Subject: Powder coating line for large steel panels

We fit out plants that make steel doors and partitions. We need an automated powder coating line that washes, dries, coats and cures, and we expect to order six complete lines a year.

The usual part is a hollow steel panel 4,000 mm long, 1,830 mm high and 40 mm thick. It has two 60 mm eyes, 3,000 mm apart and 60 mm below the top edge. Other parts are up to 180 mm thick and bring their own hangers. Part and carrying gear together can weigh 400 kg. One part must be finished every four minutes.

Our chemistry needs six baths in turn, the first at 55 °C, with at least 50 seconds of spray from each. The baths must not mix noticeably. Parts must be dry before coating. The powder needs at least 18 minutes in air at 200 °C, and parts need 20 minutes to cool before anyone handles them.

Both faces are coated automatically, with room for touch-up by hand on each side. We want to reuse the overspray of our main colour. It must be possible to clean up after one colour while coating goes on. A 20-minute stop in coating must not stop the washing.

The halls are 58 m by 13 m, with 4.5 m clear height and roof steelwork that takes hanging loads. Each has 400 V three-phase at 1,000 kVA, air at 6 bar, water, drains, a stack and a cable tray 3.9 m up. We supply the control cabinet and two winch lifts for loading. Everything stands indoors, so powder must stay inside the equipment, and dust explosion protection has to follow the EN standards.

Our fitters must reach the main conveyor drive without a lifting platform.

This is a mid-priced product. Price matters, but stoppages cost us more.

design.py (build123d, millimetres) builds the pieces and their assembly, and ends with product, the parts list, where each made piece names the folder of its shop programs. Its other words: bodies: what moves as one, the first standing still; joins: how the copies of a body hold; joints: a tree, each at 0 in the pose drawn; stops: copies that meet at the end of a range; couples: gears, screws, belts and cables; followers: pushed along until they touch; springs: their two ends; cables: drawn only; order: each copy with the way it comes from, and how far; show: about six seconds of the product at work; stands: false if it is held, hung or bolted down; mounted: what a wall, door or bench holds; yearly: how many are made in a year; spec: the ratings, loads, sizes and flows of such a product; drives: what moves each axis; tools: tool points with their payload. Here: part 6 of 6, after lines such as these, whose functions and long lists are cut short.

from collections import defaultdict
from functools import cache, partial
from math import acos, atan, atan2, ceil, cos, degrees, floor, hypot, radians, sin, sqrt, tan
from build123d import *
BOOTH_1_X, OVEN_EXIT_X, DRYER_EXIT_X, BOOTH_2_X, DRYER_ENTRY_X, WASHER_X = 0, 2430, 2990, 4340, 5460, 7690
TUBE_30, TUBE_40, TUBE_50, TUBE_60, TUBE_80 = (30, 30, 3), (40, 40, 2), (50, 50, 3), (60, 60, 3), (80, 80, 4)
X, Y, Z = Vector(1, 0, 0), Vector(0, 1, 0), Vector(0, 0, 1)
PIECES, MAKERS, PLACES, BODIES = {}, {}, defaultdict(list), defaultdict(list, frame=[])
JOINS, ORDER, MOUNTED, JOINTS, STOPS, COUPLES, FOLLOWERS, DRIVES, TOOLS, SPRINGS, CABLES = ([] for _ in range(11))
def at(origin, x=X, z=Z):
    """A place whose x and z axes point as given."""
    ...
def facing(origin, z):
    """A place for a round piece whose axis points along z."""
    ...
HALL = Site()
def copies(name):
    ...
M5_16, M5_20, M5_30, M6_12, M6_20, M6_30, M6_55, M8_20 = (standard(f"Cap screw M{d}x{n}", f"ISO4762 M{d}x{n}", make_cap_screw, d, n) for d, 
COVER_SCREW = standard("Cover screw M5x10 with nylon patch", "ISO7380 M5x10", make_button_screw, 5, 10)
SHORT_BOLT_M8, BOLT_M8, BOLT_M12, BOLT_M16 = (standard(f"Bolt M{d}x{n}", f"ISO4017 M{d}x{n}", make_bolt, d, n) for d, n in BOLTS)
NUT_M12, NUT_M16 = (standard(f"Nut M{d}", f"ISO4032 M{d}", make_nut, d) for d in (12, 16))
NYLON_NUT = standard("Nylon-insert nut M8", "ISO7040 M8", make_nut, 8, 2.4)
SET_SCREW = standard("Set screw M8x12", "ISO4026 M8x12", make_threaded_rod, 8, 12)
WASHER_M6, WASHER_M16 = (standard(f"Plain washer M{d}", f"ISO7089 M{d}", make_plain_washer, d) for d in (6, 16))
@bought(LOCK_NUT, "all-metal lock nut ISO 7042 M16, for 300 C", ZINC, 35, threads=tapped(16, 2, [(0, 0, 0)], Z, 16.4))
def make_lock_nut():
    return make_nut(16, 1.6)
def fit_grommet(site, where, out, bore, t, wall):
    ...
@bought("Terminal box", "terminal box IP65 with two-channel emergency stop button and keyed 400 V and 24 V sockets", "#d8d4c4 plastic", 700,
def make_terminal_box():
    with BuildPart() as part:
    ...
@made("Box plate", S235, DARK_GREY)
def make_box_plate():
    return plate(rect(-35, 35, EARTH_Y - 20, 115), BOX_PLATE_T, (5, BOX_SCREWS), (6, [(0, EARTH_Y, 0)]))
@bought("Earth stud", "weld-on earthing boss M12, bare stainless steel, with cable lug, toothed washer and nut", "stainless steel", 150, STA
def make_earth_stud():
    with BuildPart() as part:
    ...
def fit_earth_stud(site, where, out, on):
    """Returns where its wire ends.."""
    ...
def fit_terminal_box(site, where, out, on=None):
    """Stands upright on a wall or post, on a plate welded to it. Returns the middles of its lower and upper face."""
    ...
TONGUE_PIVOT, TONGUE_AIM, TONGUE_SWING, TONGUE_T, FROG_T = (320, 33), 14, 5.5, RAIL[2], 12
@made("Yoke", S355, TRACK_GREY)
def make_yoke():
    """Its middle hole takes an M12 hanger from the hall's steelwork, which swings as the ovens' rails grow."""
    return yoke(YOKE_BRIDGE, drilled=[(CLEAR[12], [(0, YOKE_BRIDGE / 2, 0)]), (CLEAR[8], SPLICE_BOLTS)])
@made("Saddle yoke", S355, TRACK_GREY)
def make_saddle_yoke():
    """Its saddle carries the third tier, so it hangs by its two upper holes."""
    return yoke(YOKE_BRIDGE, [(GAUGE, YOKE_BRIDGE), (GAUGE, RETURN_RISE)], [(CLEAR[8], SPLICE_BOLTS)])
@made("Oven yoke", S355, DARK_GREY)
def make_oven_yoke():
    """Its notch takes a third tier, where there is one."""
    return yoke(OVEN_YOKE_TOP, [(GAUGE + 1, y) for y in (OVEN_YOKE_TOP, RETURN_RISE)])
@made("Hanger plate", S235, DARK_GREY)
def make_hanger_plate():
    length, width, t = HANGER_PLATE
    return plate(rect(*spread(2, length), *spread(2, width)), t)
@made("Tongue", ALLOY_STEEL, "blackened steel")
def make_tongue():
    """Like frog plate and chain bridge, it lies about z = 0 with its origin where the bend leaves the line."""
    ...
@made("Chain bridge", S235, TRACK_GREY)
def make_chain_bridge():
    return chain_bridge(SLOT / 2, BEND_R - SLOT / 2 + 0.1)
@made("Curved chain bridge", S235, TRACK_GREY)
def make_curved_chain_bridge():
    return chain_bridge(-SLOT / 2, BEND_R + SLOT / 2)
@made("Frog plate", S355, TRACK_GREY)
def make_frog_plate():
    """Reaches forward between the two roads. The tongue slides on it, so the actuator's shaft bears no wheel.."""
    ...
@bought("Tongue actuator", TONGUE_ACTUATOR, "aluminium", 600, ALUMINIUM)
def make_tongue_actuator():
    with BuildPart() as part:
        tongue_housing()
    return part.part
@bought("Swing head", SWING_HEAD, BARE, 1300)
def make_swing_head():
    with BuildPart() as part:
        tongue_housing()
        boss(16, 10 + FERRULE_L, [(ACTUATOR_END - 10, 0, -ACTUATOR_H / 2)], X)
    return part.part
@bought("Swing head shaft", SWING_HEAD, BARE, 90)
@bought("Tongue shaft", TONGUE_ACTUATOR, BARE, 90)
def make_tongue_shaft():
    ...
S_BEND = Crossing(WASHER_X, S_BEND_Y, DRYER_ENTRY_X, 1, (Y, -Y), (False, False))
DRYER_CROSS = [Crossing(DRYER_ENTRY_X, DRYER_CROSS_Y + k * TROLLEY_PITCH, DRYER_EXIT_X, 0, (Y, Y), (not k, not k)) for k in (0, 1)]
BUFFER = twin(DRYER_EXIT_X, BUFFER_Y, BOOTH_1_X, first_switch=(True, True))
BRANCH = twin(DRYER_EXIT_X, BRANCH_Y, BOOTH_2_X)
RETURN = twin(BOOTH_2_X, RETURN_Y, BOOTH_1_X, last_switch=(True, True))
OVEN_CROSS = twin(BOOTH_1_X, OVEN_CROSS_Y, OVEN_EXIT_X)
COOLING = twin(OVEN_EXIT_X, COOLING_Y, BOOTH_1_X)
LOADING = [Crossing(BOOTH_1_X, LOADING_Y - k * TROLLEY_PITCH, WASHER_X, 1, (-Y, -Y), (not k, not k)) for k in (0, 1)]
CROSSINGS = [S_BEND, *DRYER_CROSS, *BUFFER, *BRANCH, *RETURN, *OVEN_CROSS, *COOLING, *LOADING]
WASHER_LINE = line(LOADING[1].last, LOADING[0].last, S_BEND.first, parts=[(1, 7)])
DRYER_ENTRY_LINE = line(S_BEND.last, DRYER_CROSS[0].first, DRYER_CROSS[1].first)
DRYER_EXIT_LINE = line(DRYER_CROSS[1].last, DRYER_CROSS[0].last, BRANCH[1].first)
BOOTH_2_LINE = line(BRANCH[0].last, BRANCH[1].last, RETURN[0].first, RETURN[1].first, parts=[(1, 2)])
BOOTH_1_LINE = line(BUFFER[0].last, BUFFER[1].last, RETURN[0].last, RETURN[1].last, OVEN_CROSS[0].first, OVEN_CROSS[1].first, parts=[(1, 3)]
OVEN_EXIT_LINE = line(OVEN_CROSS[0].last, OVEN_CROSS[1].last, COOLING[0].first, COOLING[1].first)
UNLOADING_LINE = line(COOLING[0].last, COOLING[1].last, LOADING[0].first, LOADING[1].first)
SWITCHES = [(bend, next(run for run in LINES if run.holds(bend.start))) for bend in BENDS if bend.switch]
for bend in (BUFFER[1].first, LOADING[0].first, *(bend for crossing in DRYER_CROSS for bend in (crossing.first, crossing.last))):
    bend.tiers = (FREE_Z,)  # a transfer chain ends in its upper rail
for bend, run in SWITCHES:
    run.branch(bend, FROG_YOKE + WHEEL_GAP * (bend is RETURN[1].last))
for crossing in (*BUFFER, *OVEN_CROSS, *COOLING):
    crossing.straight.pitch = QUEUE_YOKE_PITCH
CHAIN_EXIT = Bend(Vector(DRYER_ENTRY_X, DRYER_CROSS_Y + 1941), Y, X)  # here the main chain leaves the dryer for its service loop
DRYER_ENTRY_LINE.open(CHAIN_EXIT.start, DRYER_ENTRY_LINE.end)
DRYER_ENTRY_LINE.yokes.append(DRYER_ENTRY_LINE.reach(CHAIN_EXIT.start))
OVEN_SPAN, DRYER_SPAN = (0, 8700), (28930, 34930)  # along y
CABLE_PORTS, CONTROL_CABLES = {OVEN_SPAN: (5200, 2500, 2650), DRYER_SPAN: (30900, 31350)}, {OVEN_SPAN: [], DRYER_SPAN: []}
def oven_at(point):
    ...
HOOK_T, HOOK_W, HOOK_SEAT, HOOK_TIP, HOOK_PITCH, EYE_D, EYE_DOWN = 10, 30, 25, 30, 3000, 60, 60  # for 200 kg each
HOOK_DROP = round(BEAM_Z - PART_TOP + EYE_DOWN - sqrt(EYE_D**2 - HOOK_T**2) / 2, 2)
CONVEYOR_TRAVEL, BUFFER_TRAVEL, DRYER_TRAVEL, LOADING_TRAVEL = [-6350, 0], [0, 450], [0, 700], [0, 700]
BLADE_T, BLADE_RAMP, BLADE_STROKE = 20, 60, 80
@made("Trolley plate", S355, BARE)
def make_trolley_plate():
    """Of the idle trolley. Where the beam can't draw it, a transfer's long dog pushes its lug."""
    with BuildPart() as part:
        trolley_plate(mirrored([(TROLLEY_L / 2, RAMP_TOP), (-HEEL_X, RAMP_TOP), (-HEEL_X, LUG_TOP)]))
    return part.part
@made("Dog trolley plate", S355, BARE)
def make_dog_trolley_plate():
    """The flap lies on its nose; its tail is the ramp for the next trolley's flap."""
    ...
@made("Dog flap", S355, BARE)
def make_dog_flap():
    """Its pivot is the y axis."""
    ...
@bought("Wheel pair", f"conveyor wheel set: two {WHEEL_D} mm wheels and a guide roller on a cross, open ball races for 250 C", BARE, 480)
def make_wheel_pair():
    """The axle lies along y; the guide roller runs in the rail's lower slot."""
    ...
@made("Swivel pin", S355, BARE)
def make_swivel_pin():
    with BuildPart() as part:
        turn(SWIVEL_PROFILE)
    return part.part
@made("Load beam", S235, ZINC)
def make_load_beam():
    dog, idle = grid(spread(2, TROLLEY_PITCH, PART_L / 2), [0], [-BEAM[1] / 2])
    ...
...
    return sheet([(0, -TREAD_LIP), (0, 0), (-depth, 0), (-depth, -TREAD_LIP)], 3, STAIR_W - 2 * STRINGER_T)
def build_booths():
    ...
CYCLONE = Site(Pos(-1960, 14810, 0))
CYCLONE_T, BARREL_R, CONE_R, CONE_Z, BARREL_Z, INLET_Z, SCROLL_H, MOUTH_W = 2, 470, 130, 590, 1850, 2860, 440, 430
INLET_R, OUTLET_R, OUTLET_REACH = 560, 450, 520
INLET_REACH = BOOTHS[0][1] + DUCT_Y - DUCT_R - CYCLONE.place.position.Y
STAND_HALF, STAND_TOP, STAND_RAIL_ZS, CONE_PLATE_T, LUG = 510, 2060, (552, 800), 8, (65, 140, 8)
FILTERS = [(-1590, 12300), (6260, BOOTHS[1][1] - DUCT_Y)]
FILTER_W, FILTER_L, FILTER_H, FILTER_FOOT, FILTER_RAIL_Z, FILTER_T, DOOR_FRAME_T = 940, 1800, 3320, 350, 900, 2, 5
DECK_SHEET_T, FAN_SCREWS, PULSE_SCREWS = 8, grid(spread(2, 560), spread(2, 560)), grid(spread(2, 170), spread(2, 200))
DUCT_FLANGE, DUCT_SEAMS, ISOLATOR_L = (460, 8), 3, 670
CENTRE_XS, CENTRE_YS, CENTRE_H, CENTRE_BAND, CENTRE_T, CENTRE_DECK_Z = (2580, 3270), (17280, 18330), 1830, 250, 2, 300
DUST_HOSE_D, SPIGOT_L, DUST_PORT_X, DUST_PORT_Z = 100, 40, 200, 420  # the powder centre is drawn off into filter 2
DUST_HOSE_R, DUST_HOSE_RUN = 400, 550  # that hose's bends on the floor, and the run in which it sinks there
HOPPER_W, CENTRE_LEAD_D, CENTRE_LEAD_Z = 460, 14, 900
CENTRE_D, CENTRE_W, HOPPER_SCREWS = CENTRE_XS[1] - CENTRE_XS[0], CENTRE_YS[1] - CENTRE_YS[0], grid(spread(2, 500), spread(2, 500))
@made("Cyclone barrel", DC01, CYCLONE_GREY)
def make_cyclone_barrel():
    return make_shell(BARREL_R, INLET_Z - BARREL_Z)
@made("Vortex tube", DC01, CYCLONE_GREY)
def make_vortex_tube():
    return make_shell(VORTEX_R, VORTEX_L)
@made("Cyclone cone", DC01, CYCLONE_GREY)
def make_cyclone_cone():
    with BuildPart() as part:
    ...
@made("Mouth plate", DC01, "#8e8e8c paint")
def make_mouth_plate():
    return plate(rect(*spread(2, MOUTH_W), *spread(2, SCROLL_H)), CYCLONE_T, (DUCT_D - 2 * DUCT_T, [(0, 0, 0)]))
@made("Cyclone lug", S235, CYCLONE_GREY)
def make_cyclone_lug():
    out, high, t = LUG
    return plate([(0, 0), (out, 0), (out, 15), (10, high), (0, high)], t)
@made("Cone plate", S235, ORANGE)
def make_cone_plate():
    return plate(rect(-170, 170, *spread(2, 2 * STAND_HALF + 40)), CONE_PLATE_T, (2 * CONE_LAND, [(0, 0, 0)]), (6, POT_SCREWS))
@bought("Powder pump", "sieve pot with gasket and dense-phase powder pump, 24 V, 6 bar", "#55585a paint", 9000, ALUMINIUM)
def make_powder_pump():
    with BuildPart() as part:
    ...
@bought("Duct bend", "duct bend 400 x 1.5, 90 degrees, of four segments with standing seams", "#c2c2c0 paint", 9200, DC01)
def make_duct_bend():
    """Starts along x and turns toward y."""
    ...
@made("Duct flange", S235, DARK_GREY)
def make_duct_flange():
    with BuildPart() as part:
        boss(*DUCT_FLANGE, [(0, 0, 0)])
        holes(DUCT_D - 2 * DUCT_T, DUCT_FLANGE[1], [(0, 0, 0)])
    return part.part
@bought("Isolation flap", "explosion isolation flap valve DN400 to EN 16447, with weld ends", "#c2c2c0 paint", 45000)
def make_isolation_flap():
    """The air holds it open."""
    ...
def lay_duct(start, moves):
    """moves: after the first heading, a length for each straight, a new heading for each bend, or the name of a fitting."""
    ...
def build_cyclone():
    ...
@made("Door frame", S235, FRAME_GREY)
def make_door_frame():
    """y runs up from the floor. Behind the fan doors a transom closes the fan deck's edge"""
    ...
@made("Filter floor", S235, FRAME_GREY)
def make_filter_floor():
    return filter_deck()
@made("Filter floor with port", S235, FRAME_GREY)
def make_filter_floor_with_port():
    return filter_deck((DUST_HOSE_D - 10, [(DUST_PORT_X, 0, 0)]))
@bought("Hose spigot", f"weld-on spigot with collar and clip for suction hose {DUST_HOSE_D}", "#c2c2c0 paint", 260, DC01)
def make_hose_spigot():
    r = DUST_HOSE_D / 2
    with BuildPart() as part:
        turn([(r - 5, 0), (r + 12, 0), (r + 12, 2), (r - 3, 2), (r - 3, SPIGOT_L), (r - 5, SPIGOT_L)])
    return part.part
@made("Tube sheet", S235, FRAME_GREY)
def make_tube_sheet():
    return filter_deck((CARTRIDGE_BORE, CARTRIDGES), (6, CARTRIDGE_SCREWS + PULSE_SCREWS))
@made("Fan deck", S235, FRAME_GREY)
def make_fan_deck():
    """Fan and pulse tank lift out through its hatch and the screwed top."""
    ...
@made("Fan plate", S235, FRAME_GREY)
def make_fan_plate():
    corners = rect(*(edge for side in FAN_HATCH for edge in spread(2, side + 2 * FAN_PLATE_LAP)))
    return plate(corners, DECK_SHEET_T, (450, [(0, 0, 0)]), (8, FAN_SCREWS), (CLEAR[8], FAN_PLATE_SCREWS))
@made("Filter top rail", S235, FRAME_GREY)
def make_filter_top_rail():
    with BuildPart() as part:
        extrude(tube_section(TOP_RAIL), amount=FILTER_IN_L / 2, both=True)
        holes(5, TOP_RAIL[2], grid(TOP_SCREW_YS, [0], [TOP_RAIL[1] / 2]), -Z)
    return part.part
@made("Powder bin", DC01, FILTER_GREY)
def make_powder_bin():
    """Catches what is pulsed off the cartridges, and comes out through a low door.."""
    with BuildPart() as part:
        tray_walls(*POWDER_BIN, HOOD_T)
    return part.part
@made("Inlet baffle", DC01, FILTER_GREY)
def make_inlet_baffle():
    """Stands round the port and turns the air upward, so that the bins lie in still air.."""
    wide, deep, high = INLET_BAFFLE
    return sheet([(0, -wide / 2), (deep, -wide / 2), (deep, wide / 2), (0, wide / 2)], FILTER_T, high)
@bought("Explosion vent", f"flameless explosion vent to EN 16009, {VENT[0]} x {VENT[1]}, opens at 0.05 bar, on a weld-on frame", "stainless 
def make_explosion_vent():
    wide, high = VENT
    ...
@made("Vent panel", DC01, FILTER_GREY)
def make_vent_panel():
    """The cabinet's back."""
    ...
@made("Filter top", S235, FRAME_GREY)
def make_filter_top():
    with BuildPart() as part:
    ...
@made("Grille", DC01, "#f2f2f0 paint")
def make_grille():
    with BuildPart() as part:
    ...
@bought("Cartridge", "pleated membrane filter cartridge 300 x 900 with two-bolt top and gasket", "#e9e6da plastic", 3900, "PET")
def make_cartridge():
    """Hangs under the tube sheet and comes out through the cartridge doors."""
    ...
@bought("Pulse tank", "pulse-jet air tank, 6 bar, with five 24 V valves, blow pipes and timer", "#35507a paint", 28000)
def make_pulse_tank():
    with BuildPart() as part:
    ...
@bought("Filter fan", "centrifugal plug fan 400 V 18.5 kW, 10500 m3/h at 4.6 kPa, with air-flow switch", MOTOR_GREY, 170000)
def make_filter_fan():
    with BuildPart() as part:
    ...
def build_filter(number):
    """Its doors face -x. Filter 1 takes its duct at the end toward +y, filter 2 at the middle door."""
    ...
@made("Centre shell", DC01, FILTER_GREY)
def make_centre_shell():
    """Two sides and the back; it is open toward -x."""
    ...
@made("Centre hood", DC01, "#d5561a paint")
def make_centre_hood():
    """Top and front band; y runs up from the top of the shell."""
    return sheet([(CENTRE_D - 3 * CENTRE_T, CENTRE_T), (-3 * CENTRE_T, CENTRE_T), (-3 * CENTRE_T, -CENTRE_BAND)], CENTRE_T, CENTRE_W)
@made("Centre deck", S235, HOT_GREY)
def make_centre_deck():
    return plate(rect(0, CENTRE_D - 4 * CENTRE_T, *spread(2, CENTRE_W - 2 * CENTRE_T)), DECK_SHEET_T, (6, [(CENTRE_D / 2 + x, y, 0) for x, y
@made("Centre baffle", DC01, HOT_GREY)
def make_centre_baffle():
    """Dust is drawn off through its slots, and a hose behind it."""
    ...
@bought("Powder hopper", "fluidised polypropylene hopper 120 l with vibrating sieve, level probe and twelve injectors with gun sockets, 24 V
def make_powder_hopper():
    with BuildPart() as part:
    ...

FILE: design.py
def build_powder_centre():
    site = HALL.within(Pos(CENTRE_XS[0], sum(CENTRE_YS) / 2, 0))
    bench, port = site.aside(), Vector(CENTRE_D / 2, CENTRE_W / 2, CENTRE_LEAD_Z)
    shell, top = bench.put("Centre shell", mounted=True), CENTRE_DECK_Z + DECK_SHEET_T
    foot, _ = fit_terminal_box(bench, (port.X, port.Y, 1400), Y, shell)  # for the hopper and the guns
    fit_grommet(bench, port, Y, CENTRE_LEAD_D + 1, CENTRE_T, shell)
    site.fit(bench, "centre shell")
    deck = site.put("Centre deck", Pos(0, 0, CENTRE_DECK_Z), -X, CENTRE_D, weld=[shell])
    site.put("Centre baffle", at((CENTRE_D - 50, 0, top), Y, X), -X, CENTRE_D, weld=[shell, deck])
    site.put("Powder hopper", Pos(CENTRE_D / 2, 0, top), -X, CENTRE_D)
    site.screws(M6_20, [(CENTRE_D / 2 + x, y, top + 12) for x, y, _ in HOPPER_SCREWS], Z)
    site.put("Centre hood", at((0, CENTRE_W / 2, CENTRE_H - 3 * CENTRE_T), X, -Y), weld=[shell])
    site.put("Hose spigot", facing((CENTRE_D, 0, DUST_PORT_Z), X), X, weld=[shell])
    start, end, low = site.point(CENTRE_D + SPIGOT_L, 0, DUST_PORT_Z), Vector(FILTERS[1]) + (DUST_PORT_X, 0, FILTER_FOOT + TUBE_50[1] - SPIGOT_L), DUST_HOSE_D / 2 + HOSE_SLEEVE_D + 2
    on_floor = [((start.X + DUST_HOSE_RUN, start.Y), X), ((BOOTH_2_X - DUST_HOSE_R, start.Y), X), ((BOOTH_2_X, start.Y + DUST_HOSE_R), Y),
                ((BOOTH_2_X, end.Y - DUST_HOSE_R), Y), ((BOOTH_2_X + DUST_HOSE_R, end.Y), X), ((end.X - (end.Z - low), end.Y), X)]
    HALL.cable(DUST_HOSE_D, "grey rubber", ("frame", start, X), *[("frame", (*p, low), way) for p, way in on_floor], ("frame", end, Z))
    site.lead(CENTRE_LEAD_D, foot + Y * 20, (foot.X, foot.Y + 20, port.Z), (port.X, HOPPER_W / 2, port.Z))
    lay_hoses(site.point(CENTRE_D / 2 - 190, 0, top + 770))
    stud = site.point(*fit_earth_stud(site, (CENTRE_D, CENTRE_W / 2 - 100, 150), X, shell))
    for base in BASE_STUDS[-1:]:  # to booth 2
        HALL.lead(6, stud, (stud.X, stud.Y, 4), (base.X, stud.Y, 4), (base.X, base.Y, 4), base)


def lay_hoses(injectors):
    """Each mover's three hoses and gun leads lie on the floor in one sleeve."""
    low, under = HOSE_SLEEVE_D / 2 + 1, BOOTH_LEG_X + 120
    (west_1, east_1, west_2, east_2), (x2, y2) = HOSE_ENDS, BOOTHS[1]
    routes = [[(BOOTH_1_X - under, None), (BOOTH_1_X - under, west_1.Y), west_1], [(east_1.X + 400, None), (east_1.X + 400, east_1.Y), east_1],
              [(CENTRE_XS[0] - 330, None), (CENTRE_XS[0] - 330, west_2.Y), west_2],
              [(CENTRE_XS[0] - 280, None), (CENTRE_XS[0] - 280, y2 - 350), (x2 + under, y2 - 350), (x2 + under, east_2.Y), east_2]]
    for route, y in zip(routes, (injectors.Y + dy for dy in (105, -105, 175, 245))):
        drop = CENTRE_XS[0] - 40
        HALL.lead(HOSE_SLEEVE_D, (injectors.X, y, injectors.Z), (injectors.X, y, 1400), (drop, y, 1400), (drop, y, low), *[(tuple(p)[0], tuple(p)[1] or y, low) for p in route])
    pump, x, y = CYCLONE.point(0, 0, CONE_Z - CONE_PLATE_T - 260), CENTRE_XS[0] - 120, injectors.Y - 175
    HALL.lead(16, pump, (pump.X, pump.Y, 9), (x, pump.Y, 9), (x, y, 9), (x, y, 1300), (injectors.X, y, 1300), (injectors.X, y, injectors.Z))


def build_recovery():
    inlet, outlet = build_cyclone()
    filters = [build_filter(number) for number in range(len(FILTERS))]
    mouth = CYCLONE.point(OUTLET_R - MOUTH_W / 2, -OUTLET_REACH, INLET_Z + 1.5 * SCROLL_H)
    bench, laid = lay_duct(mouth, (-Y, mouth.Y - 2 * DUCT_R - FILTERS[0][1] - FILTER_L / 2 - DUCT_FLANGE[1], "Duct flange", -Z, mouth.Z - DUCT_Z - 2 * DUCT_R, -Y))
    HALL.fit(bench, "clean air duct", Z, 3000)
    JOINS.extend([[laid[0], outlet, "weld"], [laid[-1], filters[0], "weld"]])
    mouth = CYCLONE.point(INLET_R - MOUTH_W / 2, INLET_REACH, INLET_Z + SCROLL_H / 2)
    bench, laid = lay_duct(mouth, (Y, -Z, mouth.Z - DUCT_Z - 2 * DUCT_R, X, "Isolation flap"))
    HALL.fit(bench, "booth 1 duct", Z, 3000)
    JOINS.append([laid[0], inlet, "weld"])  # the flange and gasket at each booth's wall are left off
    start = Vector(BOOTHS[1][0] - LOBBY_X, FILTERS[1][1], DUCT_Z)
    bench, laid = lay_duct(start, (X, "Isolation flap", FILTERS[1][0] - FILTER_W / 2 - start.X - ISOLATOR_L))
    HALL.fit(bench, "booth 2 duct", Z, 1000)
    JOINS.append([laid[-1], filters[1], "weld"])
    build_powder_centre()


# ======================================================================================================================
# The line, in the order in which it is erected
# ======================================================================================================================
build_washer()
build_conveyor()
build_curing_oven()
build_dryer()
build_service_loop()
build_booths()
build_open_transfers()
build_recovery()

if __name__ == "__main__":
    assembly = Compound(children=[
        *copies("Cap screw M5x16"),  # Cap screw M5x16
        *copies("Cap screw M5x20"),  # Cap screw M5x20
        *copies("Cap screw M5x30"),  # Cap screw M5x30
        *copies("Cap screw M6x12"),  # Cap screw M6x12
        *copies("Cap screw M6x20"),  # Cap screw M6x20
        *copies("Cap screw M6x30"),  # Cap screw M6x30
        *copies("Cap screw M6x55"),  # Cap screw M6x55
        *copies("Cap screw M8x20"),  # Cap screw M8x20
        *copies("Cover screw M5x10 with nylon patch"),  # Cover screw M5x10 with nylon patch
        *copies("Bolt M8x35"),  # Bolt M8x35
        *copies("Bolt M8x100"),  # Bolt M8x100
        *copies("Bolt M12x45"),  # Bolt M12x45
        *copies("Bolt M16x100"),  # Bolt M16x100
        *copies("Nut M12"),  # Nut M12
        *copies("Nut M16"),  # Nut M16
        *copies("Nylon-insert nut M8"),  # Nylon-insert nut M8
        *copies("Set screw M8x12"),  # Set screw M8x12
        *copies("Plain washer M6"),  # Plain washer M6
        *copies("Plain washer M16"),  # Plain washer M16
        *copies("Lock nut M16"),  # Lock nut M16
        *copies("Terminal box"),  # Terminal box
        *copies("Box plate"),  # Box plate
        *copies("Earth stud"),  # Earth stud
        *copies("Yoke"),  # Yoke
        *copies("Saddle yoke"),  # Saddle yoke
        *copies("Oven yoke"),  # Oven yoke
        *copies("Hanger plate"),  # Hanger plate
        *copies("Tongue"),  # Tongue
        *copies("Chain bridge"),  # Chain bridge
        *copies("Curved chain bridge"),  # Curved chain bridge
        *copies("Frog plate"),  # Frog plate
        *copies("Tongue actuator"),  # Tongue actuator
        *copies("Swing head"),  # Swing head
        *copies("Tongue shaft"),  # Tongue shaft
        *copies("Swing head shaft"),  # Swing head shaft
        *copies("Trolley plate"),  # Trolley plate
        *copies("Dog trolley plate"),  # Dog trolley plate
        *copies("Dog flap"),  # Dog flap
        *copies("Wheel pair"),  # Wheel pair
        *copies("Swivel pin"),  # Swivel pin
        *copies("Load beam"),  # Load beam
        *copies("Hook"),  # Hook
        *copies("Coated part"),  # Coated part
        *copies("Pusher links"),  # Pusher links
        *copies("Chain joint"),  # Chain joint
        *copies("Carrier stop"),  # Carrier stop
        *copies("Oven stop"),  # Oven stop
        *copies("Stop blade"),  # Stop blade
        *copies("Oven stop blade"),  # Oven stop blade
        *copies("Wheel oiler"),  # Wheel oiler
        *copies("Transfer sprocket"),  # Transfer sprocket
        *copies("Idler sprocket"),  # Idler sprocket
        *copies("Sprocket sleeve"),  # Sprocket sleeve
        *copies("Sprocket cheek"),  # Sprocket cheek
        *copies("Heel dog"),  # Heel dog
        *copies("Lug dog"),  # Lug dog
        *copies("Motor shelf"),  # Motor shelf
        *copies("Wall shelf"),  # Wall shelf
        *copies("Transfer gearmotor"),  # Transfer gearmotor
        *copies("Transfer motor shaft"),  # Transfer motor shaft
        *copies("Line shaft"),  # Line shaft
        *copies("Bearing plate"),  # Bearing plate
        *copies("Shaft coupling"),  # Shaft coupling
        *copies("Crest bend"),  # Crest bend
        *copies("Sag bend"),  # Sag bend
        *copies("Drive rail"),  # Drive rail
        *copies("Lubricator rail"),  # Lubricator rail
        *copies("Rail flange"),  # Rail flange
        *copies("Lubricator flange"),  # Lubricator flange
        *copies("Port flange"),  # Port flange
        *copies("Rail hanger"),  # Rail hanger
        *copies("Post"),  # Post
        *copies("Post foot"),  # Post foot
        *copies("Head sleeve"),  # Head sleeve
        *copies("Gusset"),  # Gusset
        *copies("Portal cap"),  # Portal cap
        *copies("Drive bearer"),  # Drive bearer
        *copies("Drive base"),  # Drive base
        *copies("Bearing cheek"),  # Bearing cheek
        *copies("Motor wall"),  # Motor wall
        *copies("Backing plate"),  # Backing plate
        *copies("Guard lug"),  # Guard lug
        *copies("Head shaft"),  # Head shaft
        *copies("Tail shaft"),  # Tail shaft
        *copies("Shaft key"),  # Shaft key
        *copies("Caterpillar sprocket"),  # Caterpillar sprocket
        *copies("Slipping hub"),  # Slipping hub
        *copies("Motor sprocket"),  # Motor sprocket
        *copies("Caterpillar"),  # Caterpillar
        *copies("Roller chain"),  # Roller chain
        *copies("Bearing housing"),  # Bearing housing
        *copies("Bearing insert"),  # Bearing insert
        *copies("Conveyor gearmotor"),  # Conveyor gearmotor
        *copies("Conveyor motor shaft"),  # Conveyor motor shaft
        *copies("Guard"),  # Guard
        *copies("Guard end"),  # Guard end
        *copies("Window mesh"),  # Window mesh
        *copies("Window rim"),  # Window rim
        *copies("Lubricator"),  # Lubricator
        *copies("Lubricator bracket"),  # Lubricator bracket
        *copies("Sensor bracket"),  # Sensor bracket
        *copies("Weld stud"),  # Weld stud
        *copies("Link sensor"),  # Link sensor
        *copies("Take-up sleeve"),  # Take-up sleeve
        *copies("Tread liner"),  # Tread liner
        *copies("Take-up spring"),  # Take-up spring
        *copies("Thrust yoke"),  # Thrust yoke
        *copies("Nut yoke"),  # Nut yoke
        *copies("Take-up screw"),  # Take-up screw
        *copies("Take-up nut"),  # Take-up nut
        *copies("Drain pan"),  # Drain pan
        *copies("Drip strip"),  # Drip strip
        *copies("Tank valve"),  # Tank valve
        *copies("Overflow"),  # Overflow
        *copies("Tank heater"),  # Tank heater
        *copies("Steam fan"),  # Steam fan
        *copies("Tank top"),  # Tank top
        *copies("Screen wall"),  # Screen wall
        *copies("Screen guide"),  # Screen guide
        *copies("Tank screen"),  # Tank screen
        *copies("Washer pump"),  # Washer pump
        *copies("Pipe coupling"),  # Pipe coupling
        *copies("Feed pipe"),  # Feed pipe
        *copies("Cross header"),  # Cross header
        *copies("Drain valve"),  # Drain valve
        *copies("Drain disc"),  # Drain disc
        *copies("Side header"),  # Side header
        *copies("Header cap"),  # Header cap
        *copies("Header foot"),  # Header foot
        *copies("Riser stay"),  # Riser stay
        *copies("Riser"),  # Riser
        *copies("Washer jamb"),  # Washer jamb
        *copies("Washer sill"),  # Washer sill
        *copies("Stirrup"),  # Stirrup
        *copies("Silhouette"),  # Silhouette
        *copies("Air curtain"),  # Air curtain
        *copies("Control cylinder"),  # Control cylinder
        *copies("Control rod"),  # Control rod
        *copies("Heater bank"),  # Heater bank
        *copies("Flue"),  # Flue
        *copies("Plenum"),  # Plenum
        *copies("Plug plate"),  # Plug plate
        *copies("Heater fan"),  # Heater fan
        *copies("Exhaust fan"),  # Exhaust fan
        *copies("Heater box"),  # Heater box
        *copies("Floor rail"),  # Floor rail
        *copies("Truck block"),  # Truck block
        *copies("Mast rail"),  # Mast rail
        *copies("Carriage block"),  # Carriage block
        *copies("End buffer"),  # End buffer
        *copies("Mover bed"),  # Mover bed
        *copies("Rack"),  # Rack
        *copies("Pinion"),  # Pinion
        *copies("Approach motor"),  # Approach motor
        *copies("Approach shaft"),  # Approach shaft
        *copies("Truck plate"),  # Truck plate
        *copies("Bulkhead"),  # Bulkhead
        *copies("Column stay"),  # Column stay
        *copies("Mast"),  # Mast
        *copies("Stroke motor"),  # Stroke motor
        *copies("Stroke shaft"),  # Stroke shaft
        *copies("Belt pulley"),  # Belt pulley
        *copies("Idler"),  # Idler
        *copies("Circlip 47"),  # Circlip 47
        *copies("Circlip 20"),  # Circlip 20
        *copies("Idler inner ring"),  # Idler inner ring
        *copies("Idler outer ring"),  # Idler outer ring
        *copies("Idler axle"),  # Idler axle
        *copies("Stroke belt"),  # Stroke belt
        *copies("Carriage plate"),  # Carriage plate
        *copies("Belt arm"),  # Belt arm
        *copies("Belt clamp"),  # Belt clamp
        *copies("Gun arm"),  # Gun arm
        *copies("Gun bar"),  # Gun bar
        *copies("Powder gun"),  # Powder gun
        *copies("Mover hood"),  # Mover hood
        *copies("Column side"),  # Column side
        *copies("Column back"),  # Column back
        *copies("Sealing lip"),  # Sealing lip
        *copies("Column cap"),  # Column cap
        *copies("Hose box"),  # Hose box
        *copies("Booth floor"),  # Booth floor
        *copies("Booth bearer"),  # Booth bearer
        *copies("Booth end bearer"),  # Booth end bearer
        *copies("Gun wall"),  # Gun wall
        *copies("Cabin end wall"),  # Cabin end wall
        *copies("Flame detector"),  # Flame detector
        *copies("Safety scanner"),  # Safety scanner
        *copies("Booth roof"),  # Booth roof
        *copies("Floor slope"),  # Floor slope
        *copies("Duct cover"),  # Duct cover
        *copies("Suction lid"),  # Suction lid
        *copies("Booth lamp"),  # Booth lamp
        *copies("Platform deck"),  # Platform deck
        *copies("Railing foot"),  # Railing foot
        *copies("Stringer"),  # Stringer
        *copies("Tread"),  # Tread
        *copies("Cyclone barrel"),  # Cyclone barrel
        *copies("Vortex tube"),  # Vortex tube
        *copies("Cyclone cone"),  # Cyclone cone
        *copies("Mouth plate"),  # Mouth plate
        *copies("Cyclone lug"),  # Cyclone lug
        *copies("Cone plate"),  # Cone plate
        *copies("Powder pump"),  # Powder pump
        *copies("Duct bend"),  # Duct bend
        *copies("Duct flange"),  # Duct flange
        *copies("Isolation flap"),  # Isolation flap
        *copies("Door frame"),  # Door frame
        *copies("Filter floor"),  # Filter floor
        *copies("Filter floor with port"),  # Filter floor with port
        *copies("Hose spigot"),  # Hose spigot
        *copies("Tube sheet"),  # Tube sheet
        *copies("Fan deck"),  # Fan deck
        *copies("Fan plate"),  # Fan plate
        *copies("Filter top rail"),  # Filter top rail
        *copies("Powder bin"),  # Powder bin
        *copies("Inlet baffle"),  # Inlet baffle
        *copies("Explosion vent"),  # Explosion vent
        *copies("Vent panel"),  # Vent panel
        *copies("Filter top"),  # Filter top
        *copies("Grille"),  # Grille
        *copies("Cartridge"),  # Cartridge
        *copies("Pulse tank"),  # Pulse tank
        *copies("Filter fan"),  # Filter fan
        *copies("Centre shell"),  # Centre shell
        *copies("Centre hood"),  # Centre hood
        *copies("Centre deck"),  # Centre deck
        *copies("Centre baffle"),  # Centre baffle
        *copies("Powder hopper"),  # Powder hopper
        *copies("Heated tank"),  # Heated tank
        *copies("Tank"),  # Tank
        *copies("Washer tube 3160"),  # Washer tube 3160
        *copies("Washer tube 4560"),  # Washer tube 4560
        *copies("Washer tube 1040"),  # Washer tube 1040
        *copies("Header link 280"),  # Header link 280
        *copies("Lower side 4560"),  # Lower side 4560
        *copies("Upper side 4560 with ports"),  # Upper side 4560 with ports
        *copies("Washer roof"),  # Washer roof
        *copies("Upper side 4560"),  # Upper side 4560
        *copies("Rail 1928"),  # Rail 1928
        *copies("Rail 946"),  # Rail 946
        *copies("Rail 2856"),  # Rail 2856
        *copies("Rail 854"),  # Rail 854
        *copies("Rail 4504"),  # Rail 4504
        *copies("Rail 2173"),  # Rail 2173
        *copies("Rail 3707"),  # Rail 3707
        *copies("Rail 3820"),  # Rail 3820
        *copies("Spring pin 8x60"),  # Spring pin 8x60
        *copies("Inner bend 55"),  # Inner bend 55
        *copies("Outer bend 29"),  # Outer bend 29
        *copies("Outer bend 55"),  # Outer bend 55
        *copies("Rail 2248"),  # Rail 2248
        *copies("Rail 3820 with oil port"),  # Rail 3820 with oil port
        *copies("Rail 2600"),  # Rail 2600
        *copies("Rail 4579"),  # Rail 4579
        *copies("Rail 2451"),  # Rail 2451
        *copies("Rail 1941"),  # Rail 1941
        *copies("Rail 158"),  # Rail 158
        *copies("Rail 3715"),  # Rail 3715
        *copies("Rail 3541"),  # Rail 3541
        *copies("Rail 3189"),  # Rail 3189
        *copies("Rail 2607"),  # Rail 2607
        *copies("Rail 2710"),  # Rail 2710
        *copies("Rail 1833"),  # Rail 1833
        *copies("Inner bend 90"),  # Inner bend 90
        *copies("Outer bend 64"),  # Outer bend 64
        *copies("Outer bend 90"),  # Outer bend 90
        *copies("Inner bend 125"),  # Inner bend 125
        *copies("Outer bend 99"),  # Outer bend 99
        *copies("Outer bend 125"),  # Outer bend 125
        *copies("Rail 2127"),  # Rail 2127
        *copies("Rail 352"),  # Rail 352
        *copies("Inner bend 20"),  # Inner bend 20
        *copies("Outer bend 20"),  # Outer bend 20
        *copies("Spring pin 2.5x20"),  # Spring pin 2.5x20
        *copies("Oven pan"),  # Oven pan
        *copies("Oven tube 5720"),  # Oven tube 5720
        *copies("Oven tube 2973"),  # Oven tube 2973
        *copies("Oven tube 920"),  # Oven tube 920
        *copies("Oven tube 3350"),  # Oven tube 3350
        *copies("Oven floor wool"),  # Oven floor wool
        *copies("Oven floor"),  # Oven floor
        *copies("Oven tube 4044"),  # Oven tube 4044
        *copies("Oven liner 5716"),  # Oven liner 5716
        *copies("Oven liner 3047"),  # Oven liner 3047
        *copies("Oven liner 1103"),  # Oven liner 1103
        *copies("Oven liner 5716 with ports"),  # Oven liner 5716 with ports
        *copies("Oven skin 240"),  # Oven skin 240
        *copies("Oven skin 5852"),  # Oven skin 5852
        *copies("Oven skin 3047"),  # Oven skin 3047
        *copies("Oven skin 1003"),  # Oven skin 1003
        *copies("Oven skin 5852 with ports"),  # Oven skin 5852 with ports
        *copies("Wall stud"),  # Wall stud
        *copies("Threshold 600"),  # Threshold 600
        *copies("Oven wall wool 1"),  # Oven wall wool 1
        *copies("Oven wall wool 2"),  # Oven wall wool 2
        *copies("Oven ceiling"),  # Oven ceiling
        *copies("Oven eaves"),  # Oven eaves
        *copies("Roof beam 5720"),  # Roof beam 5720
        *copies("Roof beam 3350"),  # Roof beam 3350
        *copies("Fascia 5852"),  # Fascia 5852
        *copies("Fascia 3047"),  # Fascia 3047
        *copies("Fascia 1003"),  # Fascia 1003
        *copies("Fascia 1080"),  # Fascia 1080
        *copies("Oven roof wool"),  # Oven roof wool
        *copies("Oven roof"),  # Oven roof
        *copies("Dryer pan"),  # Dryer pan
        *copies("Oven tube 5840"),  # Oven tube 5840
        *copies("Oven tube 3390"),  # Oven tube 3390
        *copies("Oven tube 490"),  # Oven tube 490
        *copies("Oven tube 1430"),  # Oven tube 1430
        *copies("Dryer floor wool"),  # Dryer floor wool
        *copies("Dryer floor"),  # Dryer floor
        *copies("Oven liner 5740 with ports"),  # Oven liner 5740 with ports
        *copies("Oven liner 3074 with ports"),  # Oven liner 3074 with ports
        *copies("Oven liner 5740"),  # Oven liner 5740
        *copies("Oven liner 768"),  # Oven liner 768
        *copies("Oven liner 1870"),  # Oven liner 1870
        *copies("Oven skin 5996 with ports"),  # Oven skin 5996 with ports
        *copies("Oven skin 3550 with ports"),  # Oven skin 3550 with ports
        *copies("Oven skin 5996"),  # Oven skin 5996
        *copies("Oven skin 548"),  # Oven skin 548
        *copies("Oven skin 1394"),  # Oven skin 1394
        *copies("Dryer wall wool 1"),  # Dryer wall wool 1
        *copies("Dryer wall wool 2"),  # Dryer wall wool 2
        *copies("Dryer ceiling"),  # Dryer ceiling
        *copies("Dryer eaves"),  # Dryer eaves
        *copies("Roof beam 5840"),  # Roof beam 5840
        *copies("Roof beam 3390"),  # Roof beam 3390
        *copies("Fascia 5996"),  # Fascia 5996
        *copies("Fascia 3550"),  # Fascia 3550
        *copies("Fascia 548"),  # Fascia 548
        *copies("Fascia 1394"),  # Fascia 1394
        *copies("Dryer roof wool"),  # Dryer roof wool
        *copies("Dryer roof"),  # Dryer roof
        *copies("Portal beam 1090"),  # Portal beam 1090
        *copies("Portal beam 2034"),  # Portal beam 2034
        *copies("Closed rail 300"),  # Closed rail 300
        *copies("Closed bend 90"),  # Closed bend 90
        *copies("Closed bend 35"),  # Closed bend 35
        *copies("Closed rail 2142"),  # Closed rail 2142
        *copies("Closed rail 745"),  # Closed rail 745
        *copies("Base tube 4680"),  # Base tube 4680
        *copies("Base tube 280"),  # Base tube 280
        *copies("Duct curb 2580"),  # Duct curb 2580
        *copies("Booth wall 255"),  # Booth wall 255
        *copies("Booth wall 1080 with ports"),  # Booth wall 1080 with ports
        *copies("Booth wall 1080"),  # Booth wall 1080
        *copies("Cabin sill with port"),  # Cabin sill with port
        *copies("Cabin sill"),  # Cabin sill
        *copies("Roof rib 4800"),  # Roof rib 4800
        *copies("Roof rib 3720"),  # Roof rib 3720
        *copies("Roof rib 650"),  # Roof rib 650
        *copies("Roof rib 405"),  # Roof rib 405
        *copies("Bracket tube 1010"),  # Bracket tube 1010
        *copies("Bracket tube 484"),  # Bracket tube 484
        *copies("Bracket foot 300"),  # Bracket foot 300
        *copies("Bracket foot 160"),  # Bracket foot 160
        *copies("Bracket tube 1470"),  # Bracket tube 1470
        *copies("Grommet 30 in 10"),  # Grommet 30 in 10
        *copies("Grommet 24 in 1.5"),  # Grommet 24 in 1.5
        *copies("Platform tube 515"),  # Platform tube 515
        *copies("Platform tube 1050"),  # Platform tube 1050
        *copies("Railing 965"),  # Railing 965
        *copies("Railing 1070"),  # Railing 1070
        *copies("Railing 1130"),  # Railing 1130
        *copies("Railing 366"),  # Railing 366
        *copies("Railing 426"),  # Railing 426
        *copies("Railing 770"),  # Railing 770
        *copies("Railing 830"),  # Railing 830
        *copies("Railing 1170"),  # Railing 1170
        *copies("Railing 660"),  # Railing 660
        *copies("Stand tube 2060"),  # Stand tube 2060
        *copies("Stand tube 960"),  # Stand tube 960
        *copies("Inlet ring 936"),  # Inlet ring 936
        *copies("Inlet wall"),  # Inlet wall
        *copies("Inlet cheek 153"),  # Inlet cheek 153
        *copies("Inlet ring 500"),  # Inlet ring 500
        *copies("Cyclone lid"),  # Cyclone lid
        *copies("Outlet wall"),  # Outlet wall
        *copies("Outlet cheek 68"),  # Outlet cheek 68
        *copies("Outlet ring 496"),  # Outlet ring 496
        *copies("Filter tube 3320"),  # Filter tube 3320
        *copies("Filter tube 840"),  # Filter tube 840
        *copies("Filter tube 1700"),  # Filter tube 1700
        *copies("Filter stud 1632"),  # Filter stud 1632
        *copies("Filter stud 1115"),  # Filter stud 1115
        *copies("Low panel 840"),  # Low panel 840
        *copies("High panel 840"),  # High panel 840
        *copies("Low panel 1700"),  # Low panel 1700
        *copies("Low panel 840 with ports"),  # Low panel 840 with ports
        *copies("Low door"),  # Low door
        *copies("Cartridge door"),  # Cartridge door
        *copies("Fan door"),  # Fan door
        *copies("Grommet 15 in 2"),  # Grommet 15 in 2
        *copies("Low door with port"),  # Low door with port
        *copies("Duct 282"),  # Duct 282
        *copies("Duct 2080"),  # Duct 2080
        *copies("Duct 1640"),  # Duct 1640
        *copies("Duct 235"),  # Duct 235
    ])


def guns(stroke, approach):
    """The movers that face each other work in opposite senses."""
    numbers = range(1, len(PLACES["Mover bed"]) + 1)
    return {**{f"gun stroke {n}": WORK_STROKE[(stroke + n) % 2] for n in numbers}, **{f"gun approach {n}": approach for n in numbers}}


def tongues(share):
    """Those in the curing oven follow their cylinders."""
    worked = {f"tongue {number}": share * TONGUE_SWING for number, (bend, run) in enumerate(SWITCHES, 1) if run in (UNLOADING_LINE, BOOTH_1_LINE) and not oven_at(bend.start)}
    return {**worked, **{f"{joint} cylinder": share * BLADE_STROKE for joint, *_ in CONTROL_CABLES[OVEN_SPAN] if joint.startswith("tongue")}}


def drains(stage):
    return {f"drain {k + 1}": 90 * (k % 2 == stage) for k in range(2 * UNITS)}


def buffer_stop(stroke):
    return {QUEUE_STOPS[BUFFER[1]]: stroke}


def main_chain(share):
    start, end = CONVEYOR_TRAVEL
    return {"conveyor": -degrees((start + share * (end - start)) / CATERPILLAR_R)}


def transfers(share):
    travels = {"booth chain": BUFFER_TRAVEL[1], "dryer chains": DRYER_TRAVEL[1], "loading chain": LOADING_TRAVEL[1]}
    return {name: floor(degrees(share * travel / TRANSFER_R)) for name, travel in travels.items()}


SHOW = [
    {"move": {**main_chain(0), **guns(1, WORK_APPROACH[0]), **buffer_stop(BLADE_STROKE), **drains(0)}, "seconds": 1.5},
    {"move": {**main_chain(0.25), **transfers(0.25), **guns(0, WORK_APPROACH[1]), **tongues(1)}, "seconds": 1.2, "steady": True},
    {"move": {**main_chain(0.5), **transfers(0.5), **guns(1, WORK_APPROACH[1]), **drains(1)}, "seconds": 1.2, "steady": True},
    {"move": {**main_chain(0.75), **transfers(0.75), **guns(0, WORK_APPROACH[1]), **tongues(0)}, "seconds": 1.2, "steady": True},
    {"move": {**main_chain(1), **transfers(1), **guns(1, 0)}, "seconds": 1.2, "steady": True},
]

product = {
    "name": "Automated powder coating line",
    "yearly": 6,

    "pieces": {name: entry for name, entry in PIECES.items() if PLACES[name]},
    "bodies": BODIES,
    "joins": JOINS,
    "joints": JOINTS,
    "stops": STOPS,
    "couples": COUPLES,
    "followers": FOLLOWERS,
    "springs": SPRINGS,
    "drives": DRIVES,
    "tools": TOOLS,
    # The switch cabinet (left out) holds the PLC, the inverters and a two-channel safety relay, and plugs into the terminal boxes.
    # The stop button on each box opens that relay, whose contactors cut every drive, the heaters and the guns' high voltage.
    # So do the flame detectors, which also shut off powder and filter fans; a scanner stops its gun mover.
    # 400 V three-phase from the cabinet, 1250 A in all, each branch behind its own breaker. Each steel station has an earth screw or studs at its box;
    # wires bond platforms and powder centre to the booths' bases, and the roof brackets to the track. The track is earthed through the ovens
    # and the loop, the parts through wheels and bare hooks, the movers through their motor cables:
    #   conveyor motor, 2.6 A, and its encoder: inverter, box on the loop's post, 12 mm cable over the portal
    #   3 transfer motors, 0.6 A each: an inverter each; from the hall's cable tray, each has a 12 mm cable for the motor and an 8 mm one for its encoder
    #   4 stroke motors, 1.9 A, with brake and absolute encoder, and 4 approach motors, 0.5 A, with absolute encoder: inverters, booth boxes, 12 mm cables
    #   6 pumps, 6.2 A, with level switches, and 3 steam fans, 1.5 A: motor starters, a box on each washer unit, 10 and 8 mm cables
    #   tank heater, 52 A, with thermostat and cut-out: contactor, its own box, 20 mm cable
    #   7 heater fans with their banks, 150 A, with PT100 and cut-outs, and 2 exhaust fans, 1.9 A, with air-flow switch: heater boxes, 36 and 12 mm cables
    #   8 air curtains, 1.5 A: motor starters in the heater boxes, 10 mm cables under the floors
    #   2 filter fans, 35 A, with air-flow switch: inverters, filter boxes, 14 mm cables
    # 230 V from the cabinet, 2.5 A: 8 booth lamps, from the booth boxes by 8 mm cables
    # 24 V DC from the cabinet, 40 A, and air at 6 bar: hopper (the powder centre's box, 14 mm cable) and from it the guns (leads beside their hoses),
    #   powder pump, lubricator, pulse valves, flame detectors, scanners (6 mm cables), drains (8 mm, from the washer's boxes),
    #   and tongues, stops, oilers and the ovens' cylinders (8 mm leads, each to a keyed plug at the hall's cable tray)
    # That tray, the loading places' release and stop buttons, and the air lines to hopper, pump and pulse tanks are left out with the cabinet
    "cables": CABLES,
    "order": ORDER,
    "show": SHOW,
    "stands": False,
    "mounted": MOUNTED,  # the floor holds legs, tanks and beds, the hall's steelwork the yokes; anchors, leg feet and hanger rods are left off
    "spec": {"size": [51700, 11200, 4100], "grams": 28000000, "volts": 400, "watts": 825000,
             "loads": [{"on": hook, "newtons": 1850, "way": -Z, "at": (place * Pos(0, -HOOK_DROP, HOOK_T / 2)).position} for hook, place in zip(["Hook-1"], PLACES["Hook"])],
             "hot": {"Tank heater-1": 55, **{f"{heater}-{k}": 200 if oven_at(place.position - X * VESTIBULE) == OVEN_SPAN else 130
                                             for heater in ("Heater fan", "Heater bank") for k, place in enumerate(PLACES[heater], 1)}},
             "flows": [{"of": "water", "bar": 1.8, "bore": NOZZLE_D, "in": (pump * Pos(0, 0, 5 - PUMP_SUCTION)).position, "out": (riser * Pos(RISER_D + 15, 0, NOZZLE_ZS[0])).position}
                       for pump, riser in zip(PLACES["Washer pump"][:1], PLACES["Riser"])]},
}
